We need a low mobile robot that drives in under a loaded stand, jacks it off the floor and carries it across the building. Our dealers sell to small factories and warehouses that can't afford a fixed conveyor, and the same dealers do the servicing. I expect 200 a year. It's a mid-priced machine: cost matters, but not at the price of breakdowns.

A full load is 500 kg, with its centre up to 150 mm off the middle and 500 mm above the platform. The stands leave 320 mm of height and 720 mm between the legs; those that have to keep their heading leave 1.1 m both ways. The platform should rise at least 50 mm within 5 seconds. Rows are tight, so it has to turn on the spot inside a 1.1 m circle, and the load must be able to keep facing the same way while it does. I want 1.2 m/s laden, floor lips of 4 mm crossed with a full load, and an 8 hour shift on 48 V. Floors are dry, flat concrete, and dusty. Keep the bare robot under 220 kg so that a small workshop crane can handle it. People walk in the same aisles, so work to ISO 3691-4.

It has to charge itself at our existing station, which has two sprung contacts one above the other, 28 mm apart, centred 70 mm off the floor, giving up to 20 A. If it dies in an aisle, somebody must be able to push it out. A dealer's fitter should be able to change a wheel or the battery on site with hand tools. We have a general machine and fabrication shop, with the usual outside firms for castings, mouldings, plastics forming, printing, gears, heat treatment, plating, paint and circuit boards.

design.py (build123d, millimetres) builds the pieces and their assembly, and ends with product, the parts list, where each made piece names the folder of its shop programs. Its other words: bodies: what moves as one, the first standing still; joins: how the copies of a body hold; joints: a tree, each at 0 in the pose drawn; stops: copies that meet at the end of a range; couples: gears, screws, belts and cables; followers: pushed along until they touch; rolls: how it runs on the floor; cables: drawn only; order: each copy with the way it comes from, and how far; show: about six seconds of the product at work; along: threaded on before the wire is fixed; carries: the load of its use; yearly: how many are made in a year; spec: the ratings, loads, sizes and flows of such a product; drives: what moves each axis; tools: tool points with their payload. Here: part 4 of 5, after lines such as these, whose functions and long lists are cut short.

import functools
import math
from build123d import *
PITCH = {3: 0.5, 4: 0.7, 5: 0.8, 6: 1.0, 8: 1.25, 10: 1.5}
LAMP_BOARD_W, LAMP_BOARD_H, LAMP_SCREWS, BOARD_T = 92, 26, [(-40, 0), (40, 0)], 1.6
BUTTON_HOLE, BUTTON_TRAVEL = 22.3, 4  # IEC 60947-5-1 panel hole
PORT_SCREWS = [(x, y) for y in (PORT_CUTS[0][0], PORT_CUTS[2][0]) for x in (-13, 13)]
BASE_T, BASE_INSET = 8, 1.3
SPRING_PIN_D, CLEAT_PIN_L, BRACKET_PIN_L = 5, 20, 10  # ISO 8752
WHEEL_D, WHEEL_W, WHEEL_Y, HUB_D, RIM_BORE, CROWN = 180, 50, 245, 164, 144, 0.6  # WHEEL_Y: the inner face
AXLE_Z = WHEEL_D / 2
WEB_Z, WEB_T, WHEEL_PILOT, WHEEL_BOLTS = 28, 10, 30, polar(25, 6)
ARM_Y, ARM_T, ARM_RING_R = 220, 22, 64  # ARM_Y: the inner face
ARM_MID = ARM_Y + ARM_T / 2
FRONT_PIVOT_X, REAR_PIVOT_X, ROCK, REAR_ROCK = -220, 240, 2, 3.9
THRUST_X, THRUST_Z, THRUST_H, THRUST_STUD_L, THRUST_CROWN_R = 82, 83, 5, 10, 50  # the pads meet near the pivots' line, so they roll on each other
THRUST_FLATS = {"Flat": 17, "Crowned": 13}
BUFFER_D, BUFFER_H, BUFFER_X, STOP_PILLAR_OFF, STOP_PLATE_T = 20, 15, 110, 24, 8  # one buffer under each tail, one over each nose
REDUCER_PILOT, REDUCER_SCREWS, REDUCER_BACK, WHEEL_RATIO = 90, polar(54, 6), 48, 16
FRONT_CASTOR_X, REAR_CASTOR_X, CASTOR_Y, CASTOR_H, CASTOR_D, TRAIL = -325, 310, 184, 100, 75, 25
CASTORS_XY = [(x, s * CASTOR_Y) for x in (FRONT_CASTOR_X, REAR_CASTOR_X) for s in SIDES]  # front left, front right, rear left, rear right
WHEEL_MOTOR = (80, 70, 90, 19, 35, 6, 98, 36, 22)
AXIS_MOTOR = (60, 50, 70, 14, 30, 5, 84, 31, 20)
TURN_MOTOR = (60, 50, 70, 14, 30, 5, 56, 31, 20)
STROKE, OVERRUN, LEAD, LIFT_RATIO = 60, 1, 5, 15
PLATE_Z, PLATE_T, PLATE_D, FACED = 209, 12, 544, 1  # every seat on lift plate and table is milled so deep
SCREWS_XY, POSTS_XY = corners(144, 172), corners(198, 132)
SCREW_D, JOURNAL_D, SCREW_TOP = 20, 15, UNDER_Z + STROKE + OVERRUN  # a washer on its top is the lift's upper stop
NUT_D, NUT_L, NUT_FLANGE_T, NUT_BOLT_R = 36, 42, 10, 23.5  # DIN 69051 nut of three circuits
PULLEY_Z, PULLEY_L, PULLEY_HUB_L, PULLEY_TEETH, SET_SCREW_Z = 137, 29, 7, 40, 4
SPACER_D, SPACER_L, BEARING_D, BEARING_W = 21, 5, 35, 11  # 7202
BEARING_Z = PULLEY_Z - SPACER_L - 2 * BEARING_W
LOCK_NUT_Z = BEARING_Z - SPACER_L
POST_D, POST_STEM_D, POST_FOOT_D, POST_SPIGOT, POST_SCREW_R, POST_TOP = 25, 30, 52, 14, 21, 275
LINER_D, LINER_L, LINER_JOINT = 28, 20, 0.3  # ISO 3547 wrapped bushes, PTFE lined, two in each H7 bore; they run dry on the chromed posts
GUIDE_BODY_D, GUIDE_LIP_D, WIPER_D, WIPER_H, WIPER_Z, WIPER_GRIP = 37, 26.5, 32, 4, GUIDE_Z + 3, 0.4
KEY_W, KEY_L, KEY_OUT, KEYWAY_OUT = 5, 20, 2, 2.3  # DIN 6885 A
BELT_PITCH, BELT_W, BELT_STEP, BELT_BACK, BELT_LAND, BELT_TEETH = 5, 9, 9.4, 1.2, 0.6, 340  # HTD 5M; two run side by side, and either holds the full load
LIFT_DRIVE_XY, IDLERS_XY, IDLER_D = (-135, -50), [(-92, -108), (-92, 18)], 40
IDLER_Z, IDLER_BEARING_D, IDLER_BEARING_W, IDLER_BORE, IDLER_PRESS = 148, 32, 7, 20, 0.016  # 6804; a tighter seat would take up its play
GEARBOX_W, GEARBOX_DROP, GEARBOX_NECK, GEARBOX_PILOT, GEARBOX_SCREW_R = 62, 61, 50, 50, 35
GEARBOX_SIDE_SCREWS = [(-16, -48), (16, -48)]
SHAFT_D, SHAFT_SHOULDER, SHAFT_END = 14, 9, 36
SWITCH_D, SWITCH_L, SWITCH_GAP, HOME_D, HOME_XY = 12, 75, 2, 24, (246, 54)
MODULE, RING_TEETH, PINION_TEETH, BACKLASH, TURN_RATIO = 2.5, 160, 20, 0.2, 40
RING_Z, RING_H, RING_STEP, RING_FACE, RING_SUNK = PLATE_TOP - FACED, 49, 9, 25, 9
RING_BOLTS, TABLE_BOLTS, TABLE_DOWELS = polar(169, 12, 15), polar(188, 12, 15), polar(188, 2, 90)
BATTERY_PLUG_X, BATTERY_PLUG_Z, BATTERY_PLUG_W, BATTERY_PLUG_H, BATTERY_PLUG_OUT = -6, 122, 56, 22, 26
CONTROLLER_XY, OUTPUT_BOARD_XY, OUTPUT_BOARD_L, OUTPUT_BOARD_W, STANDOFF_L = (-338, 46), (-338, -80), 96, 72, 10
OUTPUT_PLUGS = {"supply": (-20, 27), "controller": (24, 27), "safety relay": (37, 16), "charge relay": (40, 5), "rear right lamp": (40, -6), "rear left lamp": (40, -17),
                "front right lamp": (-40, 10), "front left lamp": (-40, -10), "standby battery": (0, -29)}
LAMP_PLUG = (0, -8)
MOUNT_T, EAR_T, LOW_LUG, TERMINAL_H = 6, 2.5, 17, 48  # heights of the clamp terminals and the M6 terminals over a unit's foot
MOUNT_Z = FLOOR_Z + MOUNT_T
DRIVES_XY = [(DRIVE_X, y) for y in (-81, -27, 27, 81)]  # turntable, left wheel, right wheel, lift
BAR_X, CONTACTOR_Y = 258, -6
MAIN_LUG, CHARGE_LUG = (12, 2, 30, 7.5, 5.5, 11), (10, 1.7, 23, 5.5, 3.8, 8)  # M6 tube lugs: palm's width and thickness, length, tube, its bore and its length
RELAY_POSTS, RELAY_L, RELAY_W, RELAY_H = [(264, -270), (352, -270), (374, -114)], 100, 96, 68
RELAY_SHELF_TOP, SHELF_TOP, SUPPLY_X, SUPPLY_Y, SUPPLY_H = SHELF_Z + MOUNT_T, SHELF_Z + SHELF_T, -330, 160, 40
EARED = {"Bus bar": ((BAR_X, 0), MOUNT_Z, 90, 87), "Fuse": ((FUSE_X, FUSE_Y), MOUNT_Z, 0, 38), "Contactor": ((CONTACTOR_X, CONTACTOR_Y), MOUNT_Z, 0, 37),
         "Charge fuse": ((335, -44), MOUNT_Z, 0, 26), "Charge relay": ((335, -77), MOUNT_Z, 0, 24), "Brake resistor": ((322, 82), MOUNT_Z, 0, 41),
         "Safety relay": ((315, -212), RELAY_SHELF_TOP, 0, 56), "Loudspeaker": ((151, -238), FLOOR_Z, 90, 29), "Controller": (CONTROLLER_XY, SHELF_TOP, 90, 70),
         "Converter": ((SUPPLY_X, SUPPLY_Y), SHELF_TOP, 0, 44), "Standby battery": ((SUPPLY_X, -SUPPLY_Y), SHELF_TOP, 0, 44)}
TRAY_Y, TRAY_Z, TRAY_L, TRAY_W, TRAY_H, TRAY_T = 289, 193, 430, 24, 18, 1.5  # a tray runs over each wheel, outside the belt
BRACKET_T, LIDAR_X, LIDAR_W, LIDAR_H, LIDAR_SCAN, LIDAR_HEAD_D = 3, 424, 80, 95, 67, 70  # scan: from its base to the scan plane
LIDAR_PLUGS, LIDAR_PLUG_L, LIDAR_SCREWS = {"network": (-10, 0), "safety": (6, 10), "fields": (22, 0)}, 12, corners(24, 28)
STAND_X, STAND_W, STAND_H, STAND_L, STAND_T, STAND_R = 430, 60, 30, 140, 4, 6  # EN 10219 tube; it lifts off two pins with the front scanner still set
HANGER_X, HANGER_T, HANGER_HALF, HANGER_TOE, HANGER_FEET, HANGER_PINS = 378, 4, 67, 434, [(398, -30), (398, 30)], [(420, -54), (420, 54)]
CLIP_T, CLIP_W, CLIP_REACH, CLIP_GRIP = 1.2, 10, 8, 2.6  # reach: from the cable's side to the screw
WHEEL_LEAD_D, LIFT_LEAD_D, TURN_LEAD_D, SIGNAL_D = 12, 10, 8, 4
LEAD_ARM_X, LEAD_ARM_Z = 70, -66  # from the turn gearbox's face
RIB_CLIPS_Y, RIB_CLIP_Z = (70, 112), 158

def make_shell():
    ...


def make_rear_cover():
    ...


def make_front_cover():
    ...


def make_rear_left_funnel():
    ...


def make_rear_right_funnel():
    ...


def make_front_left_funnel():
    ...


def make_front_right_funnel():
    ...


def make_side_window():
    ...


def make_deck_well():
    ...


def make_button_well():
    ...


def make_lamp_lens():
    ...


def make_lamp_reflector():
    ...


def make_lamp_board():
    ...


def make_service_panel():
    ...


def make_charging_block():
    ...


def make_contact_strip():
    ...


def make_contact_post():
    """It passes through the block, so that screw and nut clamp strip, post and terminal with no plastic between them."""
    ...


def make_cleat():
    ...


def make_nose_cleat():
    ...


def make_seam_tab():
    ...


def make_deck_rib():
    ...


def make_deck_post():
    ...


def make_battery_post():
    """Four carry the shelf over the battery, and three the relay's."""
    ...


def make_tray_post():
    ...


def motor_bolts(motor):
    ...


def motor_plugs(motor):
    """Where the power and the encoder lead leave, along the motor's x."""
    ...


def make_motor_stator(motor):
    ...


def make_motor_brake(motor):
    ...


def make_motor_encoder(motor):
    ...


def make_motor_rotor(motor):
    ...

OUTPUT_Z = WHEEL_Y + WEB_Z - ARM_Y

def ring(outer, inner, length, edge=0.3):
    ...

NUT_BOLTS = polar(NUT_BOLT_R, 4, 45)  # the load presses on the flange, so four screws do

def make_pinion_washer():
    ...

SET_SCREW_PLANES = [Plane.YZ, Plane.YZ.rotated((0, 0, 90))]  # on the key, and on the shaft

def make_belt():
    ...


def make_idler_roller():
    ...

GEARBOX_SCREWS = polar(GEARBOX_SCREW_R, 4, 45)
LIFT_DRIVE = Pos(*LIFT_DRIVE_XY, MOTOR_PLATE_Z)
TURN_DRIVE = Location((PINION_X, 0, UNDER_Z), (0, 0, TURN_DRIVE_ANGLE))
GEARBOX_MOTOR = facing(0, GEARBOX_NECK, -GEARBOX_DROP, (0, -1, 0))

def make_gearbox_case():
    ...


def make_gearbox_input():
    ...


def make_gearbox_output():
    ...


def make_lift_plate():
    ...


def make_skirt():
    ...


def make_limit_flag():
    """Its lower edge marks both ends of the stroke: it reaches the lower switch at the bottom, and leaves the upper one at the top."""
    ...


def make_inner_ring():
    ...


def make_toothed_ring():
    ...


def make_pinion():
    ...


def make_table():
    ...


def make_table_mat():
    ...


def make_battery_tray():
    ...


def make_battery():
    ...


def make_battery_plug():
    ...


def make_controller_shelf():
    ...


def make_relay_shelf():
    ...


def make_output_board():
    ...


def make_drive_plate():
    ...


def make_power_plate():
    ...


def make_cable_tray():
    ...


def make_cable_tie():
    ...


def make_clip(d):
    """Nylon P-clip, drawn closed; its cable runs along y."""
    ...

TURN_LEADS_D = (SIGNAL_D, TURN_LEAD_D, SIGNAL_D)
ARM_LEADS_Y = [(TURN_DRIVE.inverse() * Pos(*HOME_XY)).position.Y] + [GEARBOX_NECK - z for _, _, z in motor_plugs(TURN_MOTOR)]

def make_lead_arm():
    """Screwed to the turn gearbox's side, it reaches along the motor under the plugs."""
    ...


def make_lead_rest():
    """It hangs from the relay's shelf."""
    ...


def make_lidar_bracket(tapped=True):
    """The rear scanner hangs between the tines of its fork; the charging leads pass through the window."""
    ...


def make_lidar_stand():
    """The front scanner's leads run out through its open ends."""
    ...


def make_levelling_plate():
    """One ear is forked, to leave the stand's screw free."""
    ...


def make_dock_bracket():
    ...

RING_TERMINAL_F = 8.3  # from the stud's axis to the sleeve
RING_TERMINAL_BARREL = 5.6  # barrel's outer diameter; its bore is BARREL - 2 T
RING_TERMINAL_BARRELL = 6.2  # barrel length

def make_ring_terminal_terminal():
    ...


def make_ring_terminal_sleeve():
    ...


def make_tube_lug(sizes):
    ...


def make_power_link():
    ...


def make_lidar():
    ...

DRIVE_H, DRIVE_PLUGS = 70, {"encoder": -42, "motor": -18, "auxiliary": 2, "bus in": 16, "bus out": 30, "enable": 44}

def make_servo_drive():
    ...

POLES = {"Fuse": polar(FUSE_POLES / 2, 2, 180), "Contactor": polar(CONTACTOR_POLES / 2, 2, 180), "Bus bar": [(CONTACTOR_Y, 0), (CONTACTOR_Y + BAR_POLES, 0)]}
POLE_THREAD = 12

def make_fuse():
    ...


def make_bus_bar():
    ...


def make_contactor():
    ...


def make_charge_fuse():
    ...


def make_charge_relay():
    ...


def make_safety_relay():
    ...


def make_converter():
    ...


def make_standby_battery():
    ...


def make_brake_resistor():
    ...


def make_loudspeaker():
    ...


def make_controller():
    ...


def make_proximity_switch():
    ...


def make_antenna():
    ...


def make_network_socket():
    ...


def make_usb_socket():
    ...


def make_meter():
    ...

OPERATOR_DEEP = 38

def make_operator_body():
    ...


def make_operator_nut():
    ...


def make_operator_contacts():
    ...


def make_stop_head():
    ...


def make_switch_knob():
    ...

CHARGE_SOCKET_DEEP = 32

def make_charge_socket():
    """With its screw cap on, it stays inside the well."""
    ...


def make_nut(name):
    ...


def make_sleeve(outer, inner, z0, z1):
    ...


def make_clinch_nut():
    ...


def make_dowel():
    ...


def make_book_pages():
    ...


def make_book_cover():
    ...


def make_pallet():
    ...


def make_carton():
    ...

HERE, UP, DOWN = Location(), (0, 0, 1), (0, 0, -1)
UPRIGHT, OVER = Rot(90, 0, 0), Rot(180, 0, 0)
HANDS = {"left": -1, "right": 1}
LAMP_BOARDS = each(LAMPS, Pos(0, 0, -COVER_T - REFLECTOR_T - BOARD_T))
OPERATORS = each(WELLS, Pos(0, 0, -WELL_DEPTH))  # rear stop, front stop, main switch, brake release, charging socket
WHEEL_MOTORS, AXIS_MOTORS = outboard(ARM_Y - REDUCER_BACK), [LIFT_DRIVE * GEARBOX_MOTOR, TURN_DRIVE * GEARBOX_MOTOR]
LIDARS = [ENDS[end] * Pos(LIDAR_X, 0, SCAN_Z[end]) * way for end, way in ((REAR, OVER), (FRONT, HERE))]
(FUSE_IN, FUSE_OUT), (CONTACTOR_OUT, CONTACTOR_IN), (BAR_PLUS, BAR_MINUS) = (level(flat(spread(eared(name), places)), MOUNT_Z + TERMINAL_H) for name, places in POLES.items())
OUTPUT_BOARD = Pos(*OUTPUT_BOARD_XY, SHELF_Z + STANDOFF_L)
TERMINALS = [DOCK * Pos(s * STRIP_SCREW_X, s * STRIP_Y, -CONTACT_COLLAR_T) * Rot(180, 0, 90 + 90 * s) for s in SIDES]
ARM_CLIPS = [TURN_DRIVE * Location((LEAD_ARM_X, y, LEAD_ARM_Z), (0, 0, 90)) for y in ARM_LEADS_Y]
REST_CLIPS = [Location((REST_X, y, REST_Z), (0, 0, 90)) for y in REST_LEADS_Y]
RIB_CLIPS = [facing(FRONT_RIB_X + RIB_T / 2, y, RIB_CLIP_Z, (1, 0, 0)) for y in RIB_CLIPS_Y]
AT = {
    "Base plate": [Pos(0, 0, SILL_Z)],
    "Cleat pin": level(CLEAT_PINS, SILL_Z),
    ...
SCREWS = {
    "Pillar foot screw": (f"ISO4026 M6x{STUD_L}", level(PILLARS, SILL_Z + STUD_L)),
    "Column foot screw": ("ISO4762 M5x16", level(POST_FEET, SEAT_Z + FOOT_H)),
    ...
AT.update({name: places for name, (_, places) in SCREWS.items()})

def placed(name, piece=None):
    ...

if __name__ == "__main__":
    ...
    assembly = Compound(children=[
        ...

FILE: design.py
        *placed("Idler roller", make_idler_roller()),  # Idler roller
        *placed("Idler bearing inner", ring(23.8, IDLER_BORE, IDLER_BEARING_W)),  # Idler bearing inner
        *placed("Idler bearing outer", ring(IDLER_BEARING_D, 23.9, IDLER_BEARING_W)),  # Idler bearing outer
        *placed("Belt", make_belt()),  # Belt
        *placed("Lift plate", make_lift_plate()),  # Lift plate
        *placed("Skirt", make_skirt()),  # Skirt
        *placed("Limit flag", make_limit_flag()),  # Limit flag
        *placed("Proximity switch", make_proximity_switch()),  # Proximity switch
        *placed("Switch nut", make_nut("ISO4035 M12x1")),  # Switch nut
        *placed("Slewing inner ring", make_inner_ring()),  # Slewing inner ring
        *placed("Slewing toothed ring", make_toothed_ring()),  # Slewing toothed ring
        *placed("Turn gearbox case", make_gearbox_case()),  # Turn gearbox case
        *placed("Turn gearbox input", make_gearbox_input()),  # Turn gearbox input
        *placed("Turn gearbox output", make_gearbox_output()),  # Turn gearbox output
        *placed("Turn motor stator", make_motor_stator(TURN_MOTOR)),  # Turn motor stator
        *placed("Turn motor rotor", make_motor_rotor(TURN_MOTOR)),  # Turn motor rotor
        *placed("Turn motor brake", make_motor_brake(TURN_MOTOR)),  # Turn motor brake
        *placed("Turn motor encoder", make_motor_encoder(TURN_MOTOR)),  # Turn motor encoder
        *placed("Pinion", make_pinion()),  # Pinion
        *placed("Pinion washer", make_pinion_washer()),  # Pinion washer
        *placed("Table", make_table()),  # Table
        *placed("Table dowel", make_dowel()),  # Table dowel
        *placed("Table mat", make_table_mat()),  # Table mat
        *placed("Battery tray", make_battery_tray()),  # Battery tray
        *placed("Battery", make_battery()),  # Battery
        *placed("Battery plug", make_battery_plug()),  # Battery plug
        *placed("Battery post", make_battery_post()),  # Battery post
        *placed("Controller shelf", make_controller_shelf()),  # Controller shelf
        *placed("Relay shelf", make_relay_shelf()),  # Relay shelf
        *placed("Board standoff", make_sleeve(4.2, 3, 0, STANDOFF_L)),  # Board standoff
        *placed("Output board", make_output_board()),  # Output board
        *placed("Drive plate", make_drive_plate()),  # Drive plate
        *placed("Power plate", make_power_plate()),  # Power plate
        *placed("Servo drive", make_servo_drive()),  # Servo drive
        *placed("Bus bar", make_bus_bar()),  # Bus bar
        *placed("Fuse", make_fuse()),  # Fuse
        *placed("Contactor", make_contactor()),  # Contactor
        *placed("Power link", make_power_link()),  # Power link
        *placed("Battery lug", make_tube_lug(MAIN_LUG)),  # Battery lug
        *placed("Charge lug", make_tube_lug(CHARGE_LUG)),  # Charge lug
        *placed("Charge fuse", make_charge_fuse()),  # Charge fuse
        *placed("Charge relay", make_charge_relay()),  # Charge relay
        *placed("Safety relay", make_safety_relay()),  # Safety relay
        *placed("Brake resistor", make_brake_resistor()),  # Brake resistor
        *placed("Converter", make_converter()),  # Converter
        *placed("Standby battery", make_standby_battery()),  # Standby battery
        *placed("Loudspeaker", make_loudspeaker()),  # Loudspeaker
        *placed("Controller", make_controller()),  # Controller
        *placed("Tray post", make_tray_post()),  # Tray post
        *placed("Cable tray", make_cable_tray()),  # Cable tray
        *placed("Cable tie", make_cable_tie()),  # Cable tie
        *placed("Lead arm", make_lead_arm()),  # Lead arm
        *placed("Lead rest", make_lead_rest()),  # Lead rest
        *placed("Signal lead clip", make_clip(SIGNAL_D)),  # Signal lead clip
        *placed("Turn lead clip", make_clip(TURN_LEAD_D)),  # Turn lead clip
        *placed("Lift lead clip", make_clip(LIFT_LEAD_D)),  # Lift lead clip
        *placed("Lidar bracket", make_lidar_bracket()),  # Lidar bracket
        *placed("Lidar stand", make_lidar_stand()),  # Lidar stand
        *placed("Levelling plate", make_levelling_plate()),  # Levelling plate
        *placed("Lidar", make_lidar()),  # Lidar
        *placed("Dock bracket", make_dock_bracket()),  # Dock bracket
        *placed("Charging block", make_charging_block()),  # Charging block
        *placed("Contact strip", make_contact_strip()),  # Contact strip
        *placed("Contact post", make_contact_post()),  # Contact post
        *placed("Strip nut", make_nut("ISO10511 M4")),  # Strip nut
        *placed("Terminal ring", make_ring_terminal_terminal()),  # Terminal ring
        *placed("Terminal sleeve", make_ring_terminal_sleeve()),  # Terminal sleeve
        *placed("Dock nut", make_clinch_nut()),  # Dock nut
        *placed("Shell", make_shell()),  # Shell
        *placed("Rear cover", make_rear_cover()),  # Rear cover
        *placed("Rear left funnel", make_rear_left_funnel()),  # Rear left funnel
        *placed("Rear right funnel", make_rear_right_funnel()),  # Rear right funnel
        *placed("Front cover", make_front_cover()),  # Front cover
        *placed("Front left funnel", make_front_left_funnel()),  # Front left funnel
        *placed("Front right funnel", make_front_right_funnel()),  # Front right funnel
        *placed("Deck post", make_deck_post()),  # Deck post
        *placed("Deck well", make_deck_well()),  # Deck well
        *placed("Side window", make_side_window()),  # Side window
        *placed("Antenna", make_antenna()),  # Antenna
        *placed("Cleat", make_cleat()),  # Cleat
        *placed("Nose cleat", make_nose_cleat()),  # Nose cleat
        *placed("Seam tab", make_seam_tab()),  # Seam tab
        *placed("Deck rib", make_deck_rib()),  # Deck rib
        *placed("Lamp lens", make_lamp_lens()),  # Lamp lens
        *placed("Lamp reflector", make_lamp_reflector()),  # Lamp reflector
        *placed("Lamp board", make_lamp_board()),  # Lamp board
        *placed("Button well", make_button_well()),  # Button well
        *placed("Stop body", make_operator_body()),  # Stop body
        *placed("Stop head", make_stop_head()),  # Stop head
        *placed("Stop contacts", make_operator_contacts()),  # Stop contacts
        *placed("Stop nut", make_operator_nut()),  # Stop nut
        *placed("Main switch body", make_operator_body()),  # Main switch body
        *placed("Main switch knob", make_switch_knob()),  # Main switch knob
        *placed("Main switch contacts", make_operator_contacts()),  # Main switch contacts
        *placed("Main switch nut", make_operator_nut()),  # Main switch nut
        *placed("Release switch body", make_operator_body()),  # Release switch body
        *placed("Release switch knob", make_switch_knob()),  # Release switch knob
        *placed("Release switch contacts", make_operator_contacts()),  # Release switch contacts
        *placed("Release switch nut", make_operator_nut()),  # Release switch nut
        *placed("Charge socket", make_charge_socket()),  # Charge socket
        *placed("Charge socket nut", make_operator_nut()),  # Charge socket nut
        *placed("Service panel", make_service_panel()),  # Service panel
        *placed("Network socket", make_network_socket()),  # Network socket
        *placed("Meter", make_meter()),  # Meter
        *placed("USB socket", make_usb_socket()),  # USB socket
        *placed("Catalogue cover", make_book_cover()),  # Catalogue cover
        *placed("Catalogue pages", make_book_pages()),  # Catalogue pages
        *placed("Pallet", make_pallet()),  # Pallet
        *placed("Carton", make_carton()),  # Carton
        *placed("Pillar foot screw"),  # Pillar foot screw
        *placed("Column foot screw"),  # Column foot screw
        *placed("Pedestal screw"),  # Pedestal screw
        *placed("Stop plate screw"),  # Stop plate screw
        *placed("Cleat screw"),  # Cleat screw
        *placed("Rail screw"),  # Rail screw
        *placed("Keeper screw"),  # Keeper screw
        *placed("Reducer screw"),  # Reducer screw
        *placed("Motor screw"),  # Motor screw
        *placed("Wheel bolt"),  # Wheel bolt
        *placed("Front castor bolt"),  # Front castor bolt
        *placed("Rear castor bolt"),  # Rear castor bolt
        *placed("Set screw"),  # Set screw
        *placed("End screw"),  # End screw
        *placed("Motor plate screw"),  # Motor plate screw
        *placed("Lift gearbox screw"),  # Lift gearbox screw
        *placed("Idler bolt"),  # Idler bolt
        *placed("Ball nut screw"),  # Ball nut screw
        *placed("Guide bush screw"),  # Guide bush screw
        *placed("Flag screw"),  # Flag screw
        *placed("Skirt screw"),  # Skirt screw
        *placed("Turn gearbox screw"),  # Turn gearbox screw
        *placed("Lead arm screw"),  # Lead arm screw
        *placed("Clip screw"),  # Clip screw
        *placed("Ring bolt"),  # Ring bolt
        *placed("Table bolt"),  # Table bolt
        *placed("Battery tray screw"),  # Battery tray screw
        *placed("Battery screw"),  # Battery screw
        *placed("Shelf screw"),  # Shelf screw
        *placed("Controller screw"),  # Controller screw
        *placed("Board screw"),  # Board screw
        *placed("Plate screw"),  # Plate screw
        *placed("Unit screw"),  # Unit screw
        *placed("Cable tray screw"),  # Cable tray screw
        *placed("Bracket screw"),  # Bracket screw
        *placed("Lidar screw"),  # Lidar screw
        *placed("Jack screw"),  # Jack screw
        *placed("Clamp screw"),  # Clamp screw
        *placed("Terminal screw"),  # Terminal screw
        *placed("Strip screw"),  # Strip screw
        *placed("Dock screw"),  # Dock screw
        *placed("Lamp screw"),  # Lamp screw
        *placed("Socket screw"),  # Socket screw
        *placed("Deck screw"),  # Deck screw
    ])


# ================================================================ The product

def of(name, *numbers):
    return [f"{name}-{k}" for k in numbers or range(1, len(AT[name]) + 1)]


def every(*names):
    return [copy for name in names for copy in of(name)]


def share(k, parts, *names):
    """The copies that belong to the k-th of several like units."""
    return [copy for name in names for n in [len(AT[name]) // parts] for copy in of(name)[k * n:(k + 1) * n]]


def paired(first, second, how):
    return [[a, second[k * len(second) // len(first)], how] for k, a in enumerate(first)]


def threads(d, z0, z1, places=((0, 0),), plane=Plane.XY, male=False, pitch=None):
    return [{"male": male, "d": d, "pitch": pitch or PITCH[d], "from": list(plane.from_local_coords((x, y, z0))), "to": list(plane.from_local_coords((x, y, z1)))} for x, y in places]


def unit(bought, material, finish, grams=None, **more):
    return {"bought": bought, "material": material, "finish": finish, **({"grams": grams} if grams else {}), **more}


ORANGE, BLACK, FRAME_COAT, ZINC = "#f9a400 paint", "#1d2028 paint", "#2a2c30 paint", "zinc steel"
S235, DC01, ALUMINIUM = "mild steel S235", "steel DC01", "aluminium 6061-T6"
MADE = {
    **dict.fromkeys(("Base plate", "Rail stub", "Side rail", "Front rib", "Bulkhead", "Pivot lug", "Rocker arm", "Rear rocker arm", "Castor pad", "Table"), (S235, FRAME_COAT)),
    **dict.fromkeys(("Keeper plate", "Stop plate", "Motor plate", "Lift plate", "Limit flag", "Lead arm", "Lead rest", "Controller shelf", "Lidar bracket", "Lidar stand", "Levelling plate", "Dock bracket"), (S235, ZINC)),
    **dict.fromkeys(("Battery tray", "Cable tray"), ("galvanised steel DX51D", ZINC)),
    **dict.fromkeys(("Bearing spacer", "Stop washer", "Pinion washer", "Idler stud", "Idler spacer", "Guide bush"), ("steel C45", "blackened steel")),
    **dict.fromkeys(("Deck post", "Motor pillar", "Battery post", "Tray post", "Screw pedestal", "Idler roller", "Drive plate", "Power plate", "Relay shelf"), (ALUMINIUM, "aluminium")),
    **dict.fromkeys(("Rear cover", "Front cover"), ("ABS", BLACK)),
    **dict.fromkeys(("Button well", "Service panel", "Cleat", "Nose cleat", "Seam tab", "Deck rib"), ("ABS", "#15161a plastic")),
    **dict.fromkeys(("Rear left funnel", "Rear right funnel", "Front left funnel", "Front right funnel"), ("PA12", "#15161a plastic")),
    "Lamp board": ("FR4", "white plastic"), "Output board": ("FR4", "green plastic"),
    "Shell": ("ABS", ORANGE), "Deck well": (ALUMINIUM, "black paint"), "Side window": ("acrylic", "#15161a plastic"), "Lamp lens": ("acrylic", "clear"), "Lamp reflector": ("ABS", "#d0ccff plastic"),
    "Charging block": ("acetal (POM)", "#26262b plastic"), "Contact strip": ("copper", "copper"), "Contact post": ("copper", "copper"), "Skirt": (DC01, FRAME_COAT),
    "Pivot pin": ("alloy steel 42CrMo4", "steel"), "Guide post": ("steel C45", "chrome"), "Power link": ("copper", "tin"), "Pinion": ("case-hardening steel 16MnCr5", "steel"),
    "Table mat": ("rubber NBR", "black rubber"), "Wheel hub": (S235, "grey paint"),
    "Wheel tread": ("TPU", "#1f3c9c plastic"),
}

WHEEL_SERVO = "brushless servo motor 48 V 750 W, 2.4 Nm, 3000 rpm, 80 flange, with 24 V spring brake of 2.4 Nm and safety encoder, PL d, with a second output"
AXIS_SERVO = "brushless servo motor 48 V 400 W, 1.27 Nm, 3000 rpm, 60 flange, with 24 V spring brake and encoder"
TURN_SERVO = "brushless servo motor 48 V 200 W, 0.64 Nm, 3000 rpm, 60 flange, with 24 V spring brake of 0.64 Nm and encoder"
REDUCER = "planetary wheel reducer 16:1, flange output on taper rollers, lip seal"
GEARBOXES = {axis: f"right-angle planetary gearbox {ratio}:1, size 60, rated 40 Nm and 1.5 kN radial" for axis, ratio in (("Lift", LIFT_RATIO), ("Turn", TURN_RATIO))}
CASTOR = "twin-wheel swivel castor 75, 100 high, 300 kg, polyurethane tread"
BALL_SCREW = "ball screw and nut 20 x 5, C7, three circuits, 11 kN, with wipers, ends machined and flange tapped to order"
SLEWING_RING = "four-point ball slewing ring, sealed, 160 outer teeth of module 2.5, hardened"
ANGULAR = "angular contact ball bearing 7202, 15 x 35 x 11, sealed"
BATTERY_PACK = "lithium iron phosphate battery pack 48 V 24 Ah, 100 A peak, with protection board, thermistors, 125 A, 20 A and 10 A fuses and keyed plug"
STOP = "emergency stop button 22 mm, 35 mm head, short body, twist release, 2 NC, 24 V"
SELECTOR = "panel selector switch 22 mm, off, on and sprung reset, 2 NO, 24 V"
RELEASE = "panel selector switch 22 mm, two positions, 1 NO and 2 NC, 24 V"
CHARGE_SOCKET = "panel socket 22 mm, two poles of 60 V 20 A and two NC pilot contacts that the plug opens, keyed, shrouded, with screw cap"
TERMINAL = "crimp ring terminal M4, yellow, 4-6 mm2"
STEEL, DARK, GREY = "steel", "black plastic", "grey plastic"
OPERATOR_THREAD, NUT_THREAD = threads(22, 0, -10, male=True, pitch=1.5), threads(22, 0, 5, pitch=1.5)
POLE_THREADS = {name: threads(6, TERMINAL_H, TERMINAL_H - POLE_THREAD, places) for name, places in POLES.items()}
BOUGHT = {
    **{name: {"bought": standard} for name, (standard, _) in SCREWS.items()},
    "Strip screw": {"bought": SCREWS["Strip screw"][0], "material": "brass", "finish": "brass"},
    "Castor nut": {"bought": "ISO10511 M8"}, "Dock nut": {"bought": "CLINCH M5"}, "Switch nut": {"bought": "ISO4035 M12x1"}, "Strip nut": {"bought": "ISO10511 M4"},
    "Table dowel": {"bought": "ISO2338 8x20"}, "Board standoff": {"bought": f"STANDOFF M3x{STANDOFF_L}"},
    "Idler bearing inner": {"bought": "BEARING 6804"}, "Idler bearing outer": {"bought": "BEARING 6804"},
    **{name: unit(f"slotted spring pin ISO 8752 {SPRING_PIN_D} x {length}", "spring steel", "blackened steel") for name, length in (("Cleat pin", CLEAT_PIN_L), ("Bracket pin", BRACKET_PIN_L))},
    "Spindle bearing inner": unit(ANGULAR, STEEL, STEEL, 16), "Spindle bearing outer": unit(ANGULAR, STEEL, STEEL, 29),
    "Circlip": unit("bore circlip DIN 472 35 x 1.5, groove 37 x 1.6", "spring steel", "blackened steel", 3.3, flexible=True),
    "Lock nut": unit("self-locking bearing nut M15x1, slotted", STEEL, STEEL, 13, threads=threads(JOURNAL_D, 0, -6, pitch=1)),
    "Key": unit("parallel key 5 x 5 x 20 with round ends, to DIN 6885", "steel C45", STEEL),
    "Pivot bush": unit("flanged composite bush 20 x 23 x 11.5, flange 30", "mild steel strip with sintered bronze and PTFE lining", "tin-plated steel", 12),
    "Guide liner": unit(f"wrapped composite bush {POST_D} x {LINER_D} x {LINER_L}", "mild steel strip with sintered bronze and PTFE lining", "tin-plated steel", 18.7),
    "Guide wiper": unit(f"snap-in rod wiper {POST_D} x {WIPER_D} x {WIPER_H}", "rubber NBR", "black rubber", 1),
    **{f"{face} pad": unit(f"rest pad with M8 stud, {face.lower()}, hardened, {flats} across flats", STEEL, "blackened steel", threads=threads(8, 0, -THRUST_STUD_L, male=True)) for face, flats in THRUST_FLATS.items()},
    "Battery lug": unit("bare ring terminal 16 mm2, M6", "copper, tinned", "tin", 4.9), "Charge lug": unit("bare ring terminal 6 mm2, M6", "copper, tinned", "tin", 2.2),
    "Buffer": unit(f"rubber buffer {BUFFER_D} x {BUFFER_H}, its stud M6 cut to 7 mm", "rubber", "black rubber", 14, threads=threads(6, 0, 1 - BASE_T, male=True)),
    "Edge trim": unit("rubber edge trim for 6 mm plate, cut from the roll", "rubber EPDM", "black rubber"),
    "Cable tie": unit("cable tie 4.8 x 160, nylon, 220 N", "PA6", DARK, 1.2, flexible=True),
    **{f"{lead} lead clip": unit(f"nylon P-clip {d} mm, {CLIP_W} wide, M4, black", "PA6", DARK, grams, flexible=True)
       for lead, d, grams in (("Signal", SIGNAL_D, 0.5), ("Turn", TURN_LEAD_D, 0.75), ("Lift", LIFT_LEAD_D, 0.85))},
    "Terminal ring": unit(TERMINAL, "copper, tinned", "tin", 1.48), "Terminal sleeve": unit(TERMINAL, "pvc", "yellow plastic", 0.19),
    **{f"{size} motor {part}": unit(servo, STEEL, finish, grams) for size, servo, masses in (("Wheel", WHEEL_SERVO, (1900, 750, 700, 200)), ("Axis", AXIS_SERVO, (900, 350, 400, 120)), ("Turn", TURN_SERVO, (600, 250, 380, 120)))
       for part, finish, grams in zip(("stator", "rotor", "brake", "encoder"), ("black paint", STEEL, "black paint", DARK), masses)},
    "Reducer case": unit(REDUCER, STEEL, "grey paint", 2500, threads=threads(6, 0, -10, REDUCER_SCREWS) + threads(5, -REDUCER_BACK, 12 - REDUCER_BACK, motor_bolts(WHEEL_MOTOR))),
    "Reducer input": unit(REDUCER, STEEL, STEEL, 200),
    "Reducer output": unit(REDUCER, STEEL, STEEL, 1200, threads=threads(8, OUTPUT_Z, OUTPUT_Z - 14, WHEEL_BOLTS)),
    **{f"{axis} gearbox {part}": entry for axis, name in GEARBOXES.items() for part, entry in (
        ("case", unit(name, STEEL, "aluminium", 1600, threads=threads(5, 0, -12, GEARBOX_SCREWS) + threads(5, 0, 12, motor_bolts(AXIS_MOTOR), Plane(GEARBOX_MOTOR))
                      + threads(5, GEARBOX_W / 2, GEARBOX_W / 2 - 10, GEARBOX_SIDE_SCREWS, Plane.YZ))),
        ("input", unit(name, STEEL, STEEL, 110)), ("output", unit(name, STEEL, STEEL, 190, threads=threads(5, SHAFT_END, SHAFT_END - 12))))},
    "Castor plate": unit(CASTOR, STEEL, ZINC, 450), "Castor fork": unit(CASTOR, STEEL, ZINC, 480), "Castor wheels": unit(CASTOR, "polyurethane", "#1f3c9c plastic", 500),
    "Ball screw": unit(BALL_SCREW, STEEL, STEEL, threads=threads(SCREW_D, PULLEY_L, SCREW_TOP - PULLEY_Z, male=True, pitch=LEAD) + threads(5, SCREW_TOP - PULLEY_Z, SCREW_TOP - PULLEY_Z - 12)
                       + threads(JOURNAL_D, LOCK_NUT_Z - PULLEY_Z + 1.5, LOCK_NUT_Z - PULLEY_Z - 9, male=True, pitch=1)),
    "Ball nut": unit(BALL_SCREW, STEEL, STEEL, threads=threads(SCREW_D, 0, -NUT_L, pitch=LEAD) + threads(6, 0, -NUT_FLANGE_T, NUT_BOLTS)),
    **{name: unit(f"timing pulley HTD 5M, {PULLEY_TEETH} teeth, for two {BELT_W} mm belts, {PULLEY_L} long, made to order, bore {bore}, keyway", ALUMINIUM, "aluminium",
                  threads=[thread for plane, out in zip(SET_SCREW_PLANES, (KEYWAY_OUT, 0)) for thread in threads(5, 20, bore / 2 + out, [(0, SET_SCREW_Z)], plane)])
       for name, bore in (("Screw pulley", JOURNAL_D), ("Drive pulley", SHAFT_D))},
    "Belt": unit(f"timing belt HTD 5M, {BELT_W} wide, endless, {BELT_TEETH * BELT_PITCH} long, {BELT_TEETH} teeth, one of a matched pair", "rubber", "black rubber", 63, flexible=True),
    "Slewing inner ring": unit(SLEWING_RING, STEEL, STEEL),
    "Slewing toothed ring": unit(SLEWING_RING, STEEL, STEEL, threads=threads(8, RING_STEP + RING_H, RING_STEP + RING_H - 18, TABLE_BOLTS)),
    "Proximity switch": unit("inductive proximity switch M12, 24 V, PNP, 4 mm range", "brass", "chrome", 30, threads=threads(SWITCH_D, 0, -SWITCH_L, male=True, pitch=1)),
    "Battery": unit(BATTERY_PACK, STEEL, "#2c5aa0 paint", 13000), "Battery plug": unit(BATTERY_PACK, "PA6", DARK, 70),
    "Servo drive": unit("servo drive 48 V, 25 A rated, 60 A peak, CAN, safe torque off, brake output from a separate 24 V input, quick stop, brake release and home inputs", "aluminium", "black paint", 420),
    "Controller": unit("navigation controller 24 V 15 W, Ethernet, CAN, Wi-Fi, audio and I/O", "aluminium", "#f9a400 paint", 650),
    "Fuse": unit("bolt-down fuse 80 A 58 V in its covered holder", "PA6", DARK, 90, threads=POLE_THREADS["Fuse"]),
    "Bus bar": unit("two-pole covered distribution block 125 A, with four 30 A fuses and one 40 A, 58 V", "PA6", GREY, 190, threads=POLE_THREADS["Bus bar"]),
    "Contactor": unit("sealed DC contactor 100 A with precharge, coil 24 V", "PA6", DARK, 210, threads=POLE_THREADS["Contactor"]),
    "Charge fuse": unit("bolt-down fuse 30 A 58 V in its covered holder", "PA6", DARK, 30),
    "Charge relay": unit("DC power relay 50 A, coil 24 V", "PA6", DARK, 70),
    "Safety relay": unit("modular safety controller 24 V, PL e, with speed and ramp monitor for two encoders, eight two-channel inputs, reset, CAN watchdog, "
                         "four outputs 3 A and twelve signal outputs", "PA6", "yellow plastic", 520),
    "Converter": unit("DC-DC converter 48 V to 24 V, 10 A, 240 W", "aluminium", "aluminium", 300),
    "Standby battery": unit("standby battery 24 V 1 Ah, lithium iron phosphate, with charger, protection board, thermistor and 3 A fuse", "ABS", DARK, 220),
    "Brake resistor": unit("shunt regulator 56 V 30 A with brake resistor 2 ohm, 100 W, 1.6 kW for a second, and thermal cut-out", "aluminium", "aluminium", 200),
    "Loudspeaker": unit("loudspeaker 8 ohm 3 W", STEEL, DARK, 60),
    "Lidar": unit("safety laser scanner 24 V 6 W, type 3, PL d, 270 degrees, 3 m protective fields, 80 ms, two OSSD outputs, field-select inputs, Ethernet", "aluminium", DARK, 600,
                  threads=threads(5, -LIDAR_SCAN, 9 - LIDAR_SCAN, LIDAR_SCREWS)),
    "Antenna": unit("adhesive Wi-Fi antenna 2.4 and 5 GHz", "FR4", DARK, 8),
    "Network socket": unit("shielded panel RJ45 socket", "PVC", STEEL, 14, threads=threads(3, 0, -7, [(x, 0) for x, _ in PORT_SCREWS[:2]])),
    "USB socket": unit("shielded panel USB A socket", "PVC", STEEL, 10, threads=threads(3, 0, -7, [(x, 0) for x, _ in PORT_SCREWS[:2]])),
    "Meter": unit("snap-in battery gauge 48 V, red digits, reads the charge from the pack's data line", "ABS", "#3a2440 plastic", 12),
    "Stop body": unit(STOP, "PA6", DARK, 14, threads=OPERATOR_THREAD), "Stop head": unit(STOP, "PA6", "#e8302a plastic", 12),
    "Stop nut": unit(STOP, "PA6", DARK, 2, threads=NUT_THREAD), "Stop contacts": unit(STOP, "PA6", GREY, 24),
    **{f"{switch} switch {part}": entry for switch, name in (("Main", SELECTOR), ("Release", RELEASE)) for part, entry in (
        ("body", unit(name, "PA6", DARK, 14, threads=OPERATOR_THREAD)), ("knob", unit(name, "PA6", DARK, 8)),
        ("nut", unit(name, "PA6", DARK, 2, threads=NUT_THREAD)), ("contacts", unit(name, "PA6", GREY, 24)))},
    "Charge socket": unit(CHARGE_SOCKET, "PA6", DARK, 25, threads=OPERATOR_THREAD), "Charge socket nut": unit(CHARGE_SOCKET, "PA6", DARK, 2, threads=NUT_THREAD),
    "Catalogue cover": unit("printed catalogue", "card", "#f0561e paint", 40, prop=True), "Catalogue pages": unit("printed catalogue", "paper", "#8c8c96 paint", 1000, prop=True),
    "Pallet": unit("wooden pallet", "pine", "pine", prop=True), "Carton": unit("carton", "card", "white paint", 400, prop=True),
}

MOTOR_CASE = ("motor stator", "motor brake", "motor encoder")
WHEEL_MOTOR_CASE, TURN_MOTOR_CASE = ([f"{size} {part}" for part in MOTOR_CASE] for size in ("Wheel", "Turn"))
CASTOR_NAMES = [f"{end} {hand}" for end in ("front", "rear") for hand in HANDS]
CARGO = every("Catalogue cover", "Catalogue pages", "Pallet", "Carton")


def hinge(name, on, at, axis=UP, **more):
    return {"name": name, "type": "hinge", "on": on, "moves": name, "at": list(at), "axis": list(axis), **more}


def slide(name, on, at, axis, travel, **more):
    return {**hinge(name, on, at, axis, range=[0, travel], **more), "type": "slide"}


def z_of(place):
    return [round(v, 4) for v in Plane(place).z_dir]


BODIES, JOINTS, COUPLES, DRIVES, STOPS, FOLLOWERS = {"frame": of("Base plate")}, [], [], [], [], []
ON_ROCKER = ("Castor pad", "Pivot bush", "Castor plate", "Castor nut")
for k, (hand, s) in enumerate(HANDS.items()):
    rocker, rear, wheel, rotor = f"{hand} rocker", f"{hand} rear rocker", f"{hand} wheel", f"{hand} rotor"
    BODIES[rocker] = share(k, 2, "Rocker arm", "Flat pad", "Reducer case", "Reducer screw", "Front castor bolt", *WHEEL_MOTOR_CASE) + share(k, 4, *ON_ROCKER, "Motor screw")
    BODIES[rear] = share(k, 2, "Rear rocker arm", "Crowned pad", "Rear castor bolt") + share(k + 2, 4, *ON_ROCKER)
    BODIES[wheel] = share(k, 2, "Wheel hub", "Wheel tread", "Wheel bolt", "Reducer output")
    BODIES[rotor] = share(k, 2, "Wheel motor rotor", "Reducer input")
    JOINTS += [hinge(rocker, "frame", (FRONT_PIVOT_X, s * ARM_MID, AXLE_Z), (0, 1, 0), range=[-ROCK, ROCK], holds_by="load"),
               hinge(rear, "frame", (REAR_PIVOT_X, s * ARM_MID, AXLE_Z), (0, 1, 0), range=[-2 * ROCK, 2 * ROCK], holds_by="load"),
               hinge(wheel, rocker, (0, s * (WHEEL_Y + WHEEL_W / 2), AXLE_Z), (0, 1, 0)), hinge(rotor, rocker, (0, s * (ARM_Y - REDUCER_BACK), AXLE_Z), (0, 1, 0))]
    FOLLOWERS.append({"joint": rear, "between": share(k, 2, "Crowned pad", "Flat pad"), "toward": -1})  # the robot's weight on the rear castor keeps them together
    STOPS += [{"joint": rocker, "at": ROCK, "between": share(k, 2, "Rocker arm") + of("Buffer", k + 1)}, {"joint": rocker, "at": -ROCK, "between": share(k, 2, "Rear rocker arm") + of("Buffer", k + 3)}]
    COUPLES.append({"follows": rotor, "drive": wheel, "ratio": WHEEL_RATIO, "between": share(k, 2, "Reducer input", "Reducer output"), "unit": True})
    DRIVES.append({"joint": wheel, "by": share(k, 2, "Wheel motor stator", "Wheel motor rotor"), "rated": 36, "peak": 90, "speed": 955, "brake": True})
for k, (name, (x, y)) in enumerate(zip(CASTOR_NAMES, CASTORS_XY)):
    BODIES[f"{name} swivel"], BODIES[f"{name} castor"] = of("Castor fork", k + 1), of("Castor wheels", k + 1)
    JOINTS += [hinge(f"{name} swivel", f"{list(HANDS)[k % 2]} {'rocker' if k < 2 else 'rear rocker'}", (x, y, CASTOR_H - 18)), hinge(f"{name} castor", f"{name} swivel", (x + TRAIL, y, CASTOR_D / 2), (0, 1, 0))]

ON_LEAD_ARM = of("Signal lead clip", 1, 2) + of("Turn lead clip", 1)
BODIES["lift"] = (every("Lift plate", "Ball nut", "Ball nut screw", "Guide bush", "Guide liner", "Guide wiper", "Guide bush screw", "Skirt", "Skirt screw", "Limit flag", "Flag screw", "Slewing inner ring", "Ring bolt",
                        "Turn gearbox case", "Turn gearbox screw", "Lead arm", "Lead arm screw", *TURN_MOTOR_CASE)
                  + share(3, 4, "Motor screw") + share(2, 3, "Proximity switch", "Switch nut") + ON_LEAD_ARM + of("Clip screw", 1, 2, 3))
JOINTS.append(slide("lift", "frame", (*POSTS_XY[0], PLATE_Z), UP, STROKE))
for k, centre in enumerate(SCREWS_XY):
    name = f"screw {k + 1}"
    BODIES[name] = share(k, 4, "Ball screw", "Screw pulley", "Bearing spacer", "Lock nut", "Stop washer", "Spindle bearing inner") + share(k, 5, "Set screw", "End screw") + of("Key", k + 1)
    JOINTS.append(hinge(name, "frame", (*centre, BEARING_Z + BEARING_W)))
    COUPLES.append({"follows": name, "drive": "lift", "ratio": -360 / LEAD, "between": share(k, 4, "Ball screw", "Ball nut"), "unit": True})
BODIES["lift pulley"] = every("Drive pulley", "Lift gearbox output") + ["Key-5"] + share(4, 5, "Set screw")
BODIES["lift rotor"] = ["Axis motor rotor-1", "Lift gearbox input-1"]
JOINTS += [hinge("lift pulley", "frame", LIFT_DRIVE.position), hinge("lift rotor", "frame", AXIS_MOTORS[0].position, z_of(AXIS_MOTORS[0]))]
COUPLES += [*({"follows": "lift pulley", "drive": f"screw {k}", "between": ["Drive pulley-1", f"Screw pulley-{k}"], "belt": belt} for k in range(1, 5) for belt in of("Belt")),
            {"follows": "lift rotor", "drive": "lift pulley", "ratio": LIFT_RATIO, "between": ["Lift gearbox input-1", "Lift gearbox output-1"], "unit": True}]
for k, centre in enumerate(IDLERS_XY):
    BODIES[f"idler {k + 1}"] = share(k, 2, "Idler roller", "Idler bearing outer")
    JOINTS.append(hinge(f"idler {k + 1}", "frame", (*centre, IDLER_Z + IDLER_BEARING_W)))
    COUPLES += [{"follows": f"idler {k + 1}", "drive": "lift pulley", "between": [f"Idler roller-{k + 1}", "Drive pulley-1"], "belt": belt, "crossed": True} for belt in of("Belt")]

BODIES["turntable"] = every("Table", "Table mat", "Table bolt", "Table dowel", "Slewing toothed ring") + CARGO
BODIES["pinion"] = every("Pinion", "Pinion washer", "Turn gearbox output") + ["Key-6", "End screw-5"]
BODIES["turn rotor"] = ["Turn motor rotor-1", "Turn gearbox input-1"]
JOINTS += [hinge("turntable", "lift", (0, 0, RING_Z + RING_H / 2)), hinge("pinion", "lift", TURN_DRIVE.position), hinge("turn rotor", "lift", AXIS_MOTORS[1].position, z_of(AXIS_MOTORS[1]))]
COUPLES += [{"follows": "pinion", "drive": "turntable", "ratio": -RING_TEETH / PINION_TEETH, "between": ["Pinion-1", "Slewing toothed ring-1"]},
            {"follows": "turn rotor", "drive": "pinion", "ratio": TURN_RATIO, "between": ["Turn gearbox input-1", "Turn gearbox output-1"], "unit": True}]
# The turn gearbox bears 40 N m: the table's peak asks 25 of it, and so does the motor's brake if the supply fails at speed.
DRIVES += [{"joint": "lift", "by": ["Axis motor stator-1", "Axis motor rotor-1"], "rated": 9000, "peak": 11000, "speed": 15, "brake": True},
           {"joint": "turntable", "by": ["Turn motor stator-1", "Turn motor rotor-1"], "rated": 100, "peak": 200, "speed": 55, "brake": True}]

for k, name in enumerate(("rear stop", "front stop")):
    BODIES[name] = of("Stop head", k + 1)
    JOINTS.append(slide(name, "frame", OPERATORS[k].position, z_of(OPERATORS[k] * OVER), BUTTON_TRAVEL, holds_by=share(k, 2, "Stop head", "Stop body")))
for name, place in zip(("Main switch", "Release switch"), OPERATORS[2:]):
    BODIES[name.lower()] = of(f"{name} knob")
    JOINTS.append(hinge(name.lower(), "frame", place.position, z_of(place), range=[0, 90], holds_by=every(f"{name} knob", f"{name} body")))

COVERS, ROCKER_ARMS = every("Rear cover", "Front cover"), every("Rocker arm", "Rear rocker arm")
JOINS = [
    # MAG fillet welds of 4 mm leg, stitched; the tabs are plug welded from below. The frame is straightened before its seats are milled.
    *paired(every("Rail stub", "Front rib", "Bulkhead", "Pivot lug"), of("Base plate"), "weld"),
    *paired(of("Rail stub", 1, 2) + share(1, 2, "Pivot lug"), of("Bulkhead"), "weld"), *paired(of("Castor pad"), ROCKER_ARMS, "weld"),
    *paired(of("Pivot bush"), ROCKER_ARMS, "press"), *paired(of("Guide liner"), of("Guide bush"), "press"), *paired(of("Wheel tread"), of("Wheel hub"), "overmould"),
    *paired(of("Idler bearing outer"), of("Idler roller"), "press"),  # with retaining compound, as the roller grows when warm
    *paired(of("Table dowel"), of("Slewing toothed ring"), "press"),
    *paired(of("Board standoff"), of("Controller shelf"), "press"), *paired(of("Dock nut"), of("Dock bracket"), "press"),
    *paired(every("Cleat pin", "Bracket pin"), of("Base plate"), "press"), *paired(of("Cable tie"), of("Cable tray"), "tie"),
    # Gap-filling methacrylate adhesive on the covers, contact adhesive on the rubber; the antennas are self-adhesive.
    # Shell and covers are bonded in jigs that hold them by their outer faces, and the cleats, tabs and ribs on the frame's pins and heights.
    *paired(share(0, 2, "Cleat"), COVERS, "glue"), *paired(of("Nose cleat"), COVERS, "glue"),
    *paired(share(1, 2, "Cleat") + every("Seam tab", "Deck rib", "Deck well", "Side window"), of("Shell"), "glue"),
    *paired(every("Rear left funnel", "Rear right funnel", "Front left funnel", "Front right funnel"), COVERS, "glue"),
    *paired(of("Lamp reflector"), COVERS, "glue"), *paired(of("Lamp lens"), of("Lamp reflector"), "glue"), *paired(of("Antenna"), of("Side window"), "glue"),
    *paired(of("Button well", 1, 3), COVERS[:1], "glue"), *paired(of("Button well", 2, 4, 5) + of("Service panel"), COVERS[1:], "glue"), ["Meter-1", "Service panel-1", "snap"],
    *paired(every("Stop contacts", "Main switch contacts", "Release switch contacts"), every("Stop body", "Main switch body", "Release switch body"), "snap"),
    ["Table mat-1", "Table-1", "glue"], *paired(of("Edge trim"), of("Bulkhead"), "glue"),
    *paired(of("Catalogue cover"), of("Table mat"), "rests"), *[["Pallet-1", book, "rests"] for book in of("Catalogue cover")], ["Carton-1", "Pallet-1", "rests"],
]

# Rails
#   48 V: battery, 24 Ah, 100 A peak, fused inside > plug > right tray, 16 mm2 > lug > 80 A fuse > copper link > contactor > copper link > bus bar.
#      The bar has a 30 A fuse for each drive (2 x 6 mm2, 60 A for two seconds) and one of 40 A for the brake resistor (4 mm2).
#      At 56 V the 2 ohm resistor takes 28 A, 1570 W; a laden stop returns 1030 W at most, so it needs no help from the pack.
#   48 V in, at the dock: contact strips > charge relay > 30 A fuse > the battery's side of the contactor, 6 mm2, 20 A; the return goes to the bar's minus.
#      The strips are dead until the output board closes the relay. The charger cannot feed the drives while the contactor is open.
#   48 V in, by hand: charging socket > the pack's own 20 A charge contacts, 2.5 mm2. No relay lies between, so it wakes a pack that has cut off.
#      A plug in the socket opens its two pilot contacts in the stop chain, whether the charger is running or not.
#   24 V: the plug's 10 A contacts > converter > output board, fused there for the controller with the drives' logic (1.2 A),
#      the safety relay with scanners, contactor and the four brakes (2.5 A), and the lamps, charge relay and standby battery's charger (0.4 A).
#   24 V standby: its own 1 Ah battery > release switch > the brake release inputs of the two wheel drives, 1 A.
# Motors: each has its own drive, with one screened cable for phases and brake and one for its encoder. Each wheel encoder has a second cable, to the safety relay.
#   Wheels 2.5 mm2 (19 A, 50 A peak), lift 1.5 mm2 (10 A, 25 A peak), turntable 0.75 mm2 in chain cable (5 A, 13 A peak).
# Bus: CAN and 24 V run from the controller through the safety relay; one chain through the drives carries them on, with quick stop, both torque-enable channels and the brakes' 24 V.
# Stop: both buttons, both scanners' OSSD outputs, the release switch and the charging socket's pilot, two channels each, and the watchdog on the controller's CAN > safety relay.
#   It drops the drives' wired quick-stop input, and they ramp down without CAN (the wheels at 1 m/s2). It watches that ramp on both wheel encoders (SS1-r), and cuts
#   torque enable, the brakes' 24 V and the contactor at standstill, or at once if a wheel runs 0.15 m/s over the ramp. The springs then close the brakes: 850 N, 1.2 m/s2 laden.
#   From 1.5 m/s, with 0.11 s of response, the robot stops in 1.3 m, and in 1.5 m if the ramp fails.
#   After a button, the release switch or a charging plug, the main switch resets the relay and the controller waits for a new start.
# Fields: the safety relay picks each scanner's field over its own lead, from the encoders' speed and direction, and stops the robot if it outruns that field.
#   The leading scanner guards 2.2 m up to 1.5 m/s, 0.9 m up to 0.8 m/s, and 0.3 m, no wider than the robot, up to 0.3 m/s between a rack's legs.
#   The trailing one is off; both guard the turning circle in a turn on the spot. Below 0.1 m/s astern the rear field is muted for the last 0.3 m to the charger, with the loudspeaker sounding.
# Controller: both scanners and the RJ45 socket on Ethernet, USB socket, limit switches, battery data, loudspeaker, antennas. The home switch goes to the turntable's drive.
# Meter: supply and data straight from the battery plug. Lamps: 2 x 0.5 mm2 each, 24 V and its switched return. The main switch wakes the battery's own switch.
# No cable passes over the belt
POWER, MOTOR_LEAD, SIGNAL, RED, DATA, SAFETY = "black rubber", "#e8741c plastic", "grey plastic", "#c0281e plastic", "#2f8f4e plastic", "yellow plastic"
BEND = 3.5  # in cable diameters


def cable(d, finish, *way, radius=None):
    """A cable along straight runs with round bends. A body's name among the corners hands the following ones to that body."""
    body, run = "frame", []
    for step in way:
        if isinstance(step, str):
            body = step
        else:
            run.append((body, Vector(step)))
    legs = [(b - a).normalized() for (_, a), (_, b) in zip(run, run[1:])]
    through = [(*run[0], legs[0])]
    for (body, corner), before, after in zip(run[1:], legs, legs[1:]):
        reach = (radius or BEND * d) * math.tan(math.radians(before.get_angle(after)) / 2)
        through += [(body, corner - before * reach, before), (body, corner + after * reach, after)]
    through.append((*run[-1], legs[-1]))
    return {"d": d, "finish": finish, "through": [[body, [round(v, 2) for v in at], [round(v, 3) for v in heading]] for body, at, heading in through]}


def spliced(*runs):
    """One cable from several runs; it hangs free between them."""
    return {**runs[0], "through": [point for run in runs for point in run["through"]]}


def out_of(place, spot, reach=20, way=UP):
    """A terminal of a unit, and the first corner straight ahead of it."""
    return [(place * Pos(Vector(spot) + Vector(way) * run)).position for run in (0, reach)]


def in_clip(clip, d):
    return (clip * Pos(0, 0, d / 2 + CLIP_T)).position


def board_plug(name, z):
    return out_of(OUTPUT_BOARD, (*OUTPUT_PLUGS[name], BOARD_T), z - OUTPUT_BOARD.position.Z - BOARD_T)


def supply_plug(side, x, z):
    return [(SUPPLY_X + x, side * SUPPLY_Y, height) for height in (SHELF_TOP + SUPPLY_H, z)]


def drive_plug(k, name, z):
    x, y = DRIVES_XY[k]
    return [(x + DRIVE_PLUGS[name], y, height) for height in (z, MOUNT_Z + DRIVE_H + 8)]


def drive_side(k, name, side, reach):
    """The same plugs, entered from the side."""
    x, y = DRIVES_XY[k]
    return [(x + DRIVE_PLUGS[name], y + side * out, PLUG_Z) for out in (7 + reach, 7)]


def lane(k, start, end, turn=280):
    """The k-th of twelve signal lanes, four to a layer from the inside: across the shelf from y = start, up into the left tray, along it, and at x = turn into the rear bay as far as y = end."""
    out, up = 5 * (k % 4 - 1.5), 4.3 * (k // 4)
    front, side, rear, low, high = -244 - out, -TRAY_Y - out, turn + out, SHELF_TOP + 6 + up, TRAY_Z + 7 + up
    return [(front, start, low), (front, -225, low), (front, side, high), (rear, side, high), (rear, end, high)]


def right_lane(k):
    """The k-th of four signal lanes on the battery's cables, from the inside: along the right tray, and down with them over the rear rocker."""
    side, x = TRAY_Y + 5 * (k - 1.5), 343 + 5 * k
    return [(-246 - 10 * k, side, OVER_Z + 4), (-225, side, OVER_Z), (260 + 2 * k, side, OVER_Z), (x, 212 + 2 * k, 180), (x, 130, UNDER_LOOP_Z)]


def up_to_relay(x):
    """Under the turntable's loop, up past the relay's shelf, and into the terminals on its inner face."""
    return [(x, RELAY_INNER + 16, UNDER_LOOP_Z), (x, RELAY_INNER + 16, RELAY_LOW_Z + 6), (x, RELAY_INNER, RELAY_LOW_Z + 6)]


def past_column(k):
    """The k-th of five ways between the left rear ball screw and its guide post."""
    return [(x + 4 * k, y + 3 * k, PLUG_Z) for x, y in ((154, -140), (192, -192))]


def aft_to_relay(k):
    return [*past_column(k), *((x, RELAY_OUTER + 28 + 8 * k, RELAY_LOW_Z) for x in (208 + 4 * k, RELAY_FRONT))]


def from_board(k, name, *end):
    plug = out_of(OUTPUT_BOARD, (*OUTPUT_PLUGS[name], BOARD_T + 2.5), 0)[0]
    return [plug, *lane(k, plug.Y, *end)]


def from_controller(k, y, *end):
    run = lane(k, y, *end)
    return [(CONTROLLER_BACK, y, run[0][2]), *run]


def into_lug(place, sizes, reach):
    palm, _, length, tube, _, _ = sizes
    return out_of(place, (length - palm / 2, 0, tube / 2), reach, (1, 0, 0))[::-1]


def battery_pin(x, reach, z=0):
    return out_of(AT["Battery plug"][0], (x, z, BATTERY_PLUG_OUT), reach)


def terminal(k, reach):
    return out_of(TERMINALS[k], (RING_TERMINAL_F + RING_TERMINAL_BARRELL, 0, RING_TERMINAL_BARREL / 2), reach, (1, 0, 0))


def wheel_plug(s, k, z, out=6.5):
    _, _, along_motor = motor_plugs(WHEEL_MOTOR)[k]
    return [(WHEEL_MOTOR[0] / 2 + out, s * (ARM_Y - REDUCER_BACK + along_motor), height) for height in (AXLE_Z + (11, 8)[k], z)]


def lamp_plug(k, reach=18):
    return out_of(LAMP_BOARDS[k], (*LAMP_PLUG, 0), reach, DOWN)


def scanner_plug(k, name):
    return out_of(LIDARS[k], (*LIDAR_PLUGS[name], -LIDAR_SCAN - LIDAR_PLUG_L), 16, DOWN)


def through_stand(name, side):
    plug, corner = scanner_plug(1, name)
    return [plug, corner, (corner.X, side * (STAND_L / 2 + 12), corner.Z + 6)]


def contacts(k, x=7, y=0, reach=16):
    return out_of(OPERATORS[k], (x, y, -OPERATOR_DEEP), reach, DOWN)


def turn_lead(k, finish, start, *way):
    """From its plug through the clip on the lead arm, in a wide, flat loop that the lift only tilts, and through the clip on the rest."""
    d, heading = TURN_LEADS_D[k], Plane(TURN_DRIVE).x_dir
    held, rest = in_clip(ARM_CLIPS[k], d), in_clip(REST_CLIPS[k], d)
    corner, grip = held + heading * ((LOOP_X[k] - held.X) / heading.X), Vector(CLIP_W / 2, 0, 0)
    return spliced(cable(d, finish, "lift", *start, held), cable(d, finish, "lift", held + heading * CLIP_W / 2, corner, (corner.X, LOOP_Y, corner.Z), radius=LOOP_R[k]),
                   cable(d, finish, rest + grip, rest - grip * 3.5, *way))


LOW_Z, PLUG_Z = MOUNT_Z + LOW_LUG, MOUNT_Z + DRIVE_H + 4
LOOP_X, LOOP_Y, LOOP_R, UNDER_LOOP_Z = (346, 360, 369), -25, (40, 50, 33), 128
(CHARGER_X, CHARGE_FUSE_Y), (_, CHARGE_RELAY_Y), (RELAY_X, RELAY_Y), (RESISTOR_X, _), (SPEAKER_X, SPEAKER_Y) = (
    EARED[name][0] for name in ("Charge fuse", "Charge relay", "Safety relay", "Brake resistor", "Loudspeaker"))
BAR_FRONT, BAR_BACK, BEFORE_RELAY = BAR_X - 13, BAR_X + 13, 236
RELAY_FRONT, RELAY_OUTER, RELAY_INNER, RELAY_LOW_Z, RELAY_HIGH_Z = RELAY_X - RELAY_L / 2, RELAY_Y - RELAY_W / 2, RELAY_Y + RELAY_W / 2, RELAY_SHELF_TOP + 11, RELAY_SHELF_TOP + 62
CONTROLLER_FRONT, CONTROLLER_BACK = CONTROLLER_XY[0] - 49, CONTROLLER_XY[0] + 49
MINUS_Y, PLUS_Y, POWER_Z, OVER_Z = TRAY_Y - 5, TRAY_Y + 5, TRAY_Z + 9.5, TRAY_Z + 15.8  # in the right tray
LIFT_LEAD, LIFT_ENCODER_LEAD = (in_clip(clip, d) for clip, d in zip(RIB_CLIPS, (LIFT_LEAD_D, SIGNAL_D)))
HOME_LEAD = [(TURN_DRIVE * Pos(x, ARM_LEADS_Y[0], z)).position for x, z in ((46, -26), (46, LEAD_ARM_Z + SIGNAL_D / 2 + CLIP_T))]
POWER_CABLES = [
    cable(9, RED, *battery_pin(21, 40), (-304, PLUS_Y, POWER_Z), (256, PLUS_Y, POWER_Z), (335, 215, 168), (335, 130, 125), *into_lug(AT["Battery lug"][0], MAIN_LUG, 20)),  # battery to fuse
    cable(9, POWER, *battery_pin(10, 40), (-293, MINUS_Y, POWER_Z), (250, MINUS_Y, POWER_Z), (323, 211, 168), (323, 140, 130), *into_lug(AT["Battery lug"][1], MAIN_LUG, 65)),  # battery to bus bar
    *[cable(4.5, pole, (x + 58, y + side, LOW_Z), (BAR_FRONT, 0.93 * y + side, LOW_Z)) for x, y in DRIVES_XY for side, pole in ((3, RED), (-3, POWER))],
    *[cable(4, pole, (RESISTOR_X + 35, y, LOW_Z), (372, y, LOW_Z), (372, y, 106), (BAR_X, y, 106), (BAR_X, y, MOUNT_Z + 25)) for y, pole in ((76, RED), (71, POWER))],  # brake resistor
    cable(5, POWER, *terminal(0, 38.5), (HANGER_X, 25, 64), (BAR_BACK, 25, LOW_Z)),  # lower strip
    cable(5, RED, *terminal(1, 35), (371, -27, 70), (371, CHARGE_RELAY_Y, 66), (CHARGER_X + 18, CHARGE_RELAY_Y, 66)),  # upper strip to charge relay
    cable(5, RED, (CHARGER_X - 18, -80, 52), (296, -80, 52), (296, CHARGE_FUSE_Y, 52), (CHARGER_X - 20, CHARGE_FUSE_Y, 52)),  # charge relay to its fuse
    cable(5, RED, (CONTACTOR_IN.position.X, CHARGE_FUSE_Y, MOUNT_Z + 18), *into_lug(AT["Charge lug"][0], CHARGE_LUG, 20)),  # charge fuse to the contactor's battery side
    cable(7, POWER, *battery_pin(-15, 100, -5), *out_of(OPERATORS[4], (0, -3, -CHARGE_SOCKET_DEEP), 14, DOWN)[::-1]),  # charging socket
    cable(5, POWER, *battery_pin(-1, 70, -5), (-282, 200, 242), *supply_plug(1, 28, 242)[::-1]),  # battery to converter
    cable(5, POWER, *supply_plug(1, -28, 242), *board_plug("supply", 242)[::-1]),  # converter to output board
    cable(4, POWER, *board_plug("standby battery", 238), *supply_plug(-1, 28, 238)[::-1]),
    cable(4, POWER, *supply_plug(-1, -28, 238), (-358, -192, 238), (-358, -192, 156), (-374, -144, 132), *contacts(3, 10, 8, 15)[::-1]),  # standby battery to release switch
    cable(4, POWER, *contacts(3, 0, 8), (-376, -136, 152), (-300, -180, 160), *lane(3, -200, 0)[:3], (232, -296.5, 200), (232, -270, 154), (228, -208, 154), *past_column(4)[::-1],
          (177, -100, PLUG_Z), (177, -54, PLUG_Z), *drive_side(1, "auxiliary", -1, 20)),  # release switch to the left wheel's drive
    cable(4, POWER, drive_side(1, "auxiliary", 1, 0)[1], drive_side(2, "auxiliary", -1, 0)[1]),  # and on to the right wheel's
]
MOTOR_CABLES = [
    *[cable(WHEEL_LEAD_D, MOTOR_LEAD, f"{hand} rocker", wheel_plug(s, 0, 0)[0], "frame", wheel_plug(s, 0, 176)[1], *drive_plug(k + 1, "motor", 176), radius=41) for k, (hand, s) in enumerate(HANDS.items())],
    *[cable(SIGNAL_D, SIGNAL, f"{hand} rocker", wheel_plug(s, 1, 0)[0], "frame", wheel_plug(s, 1, 146)[1], *drive_plug(k + 1, "encoder", 146)) for k, (hand, s) in enumerate(HANDS.items())],
    cable(LIFT_LEAD_D, MOTOR_LEAD, *out_of(AXIS_MOTORS[0], motor_plugs(AXIS_MOTOR)[0], LIFT_LEAD.X + 93, (1, 0, 0)), LIFT_LEAD + Vector(0, 0, 41), *drive_plug(3, "motor", RIB_CLIP_Z + 41)),
    cable(SIGNAL_D, SIGNAL, *out_of(AXIS_MOTORS[0], motor_plugs(AXIS_MOTOR)[1], 9, (1, 0, 0)), LIFT_ENCODER_LEAD - Vector(0, 0, 88), LIFT_ENCODER_LEAD + Vector(0, 0, 20), (80, 112, 178), *drive_plug(3, "encoder", 178)),
    turn_lead(0, SIGNAL, [*out_of(AT["Proximity switch"][2], (0, 0, -SWITCH_L), 16, DOWN), *HOME_LEAD], (215, -97, 136), (150, -97, 136), *drive_plug(0, "auxiliary", 136)),
    turn_lead(1, MOTOR_LEAD, out_of(AXIS_MOTORS[1], motor_plugs(TURN_MOTOR)[0])[:1], (205, -106, 134), (170, -106, 134), (136, -100, 152), *drive_plug(0, "motor", 152)),
    turn_lead(2, SIGNAL, out_of(AXIS_MOTORS[1], motor_plugs(TURN_MOTOR)[1])[:1], (218, -112, 124), (110, -112, 124), *drive_plug(0, "encoder", 138)),
]
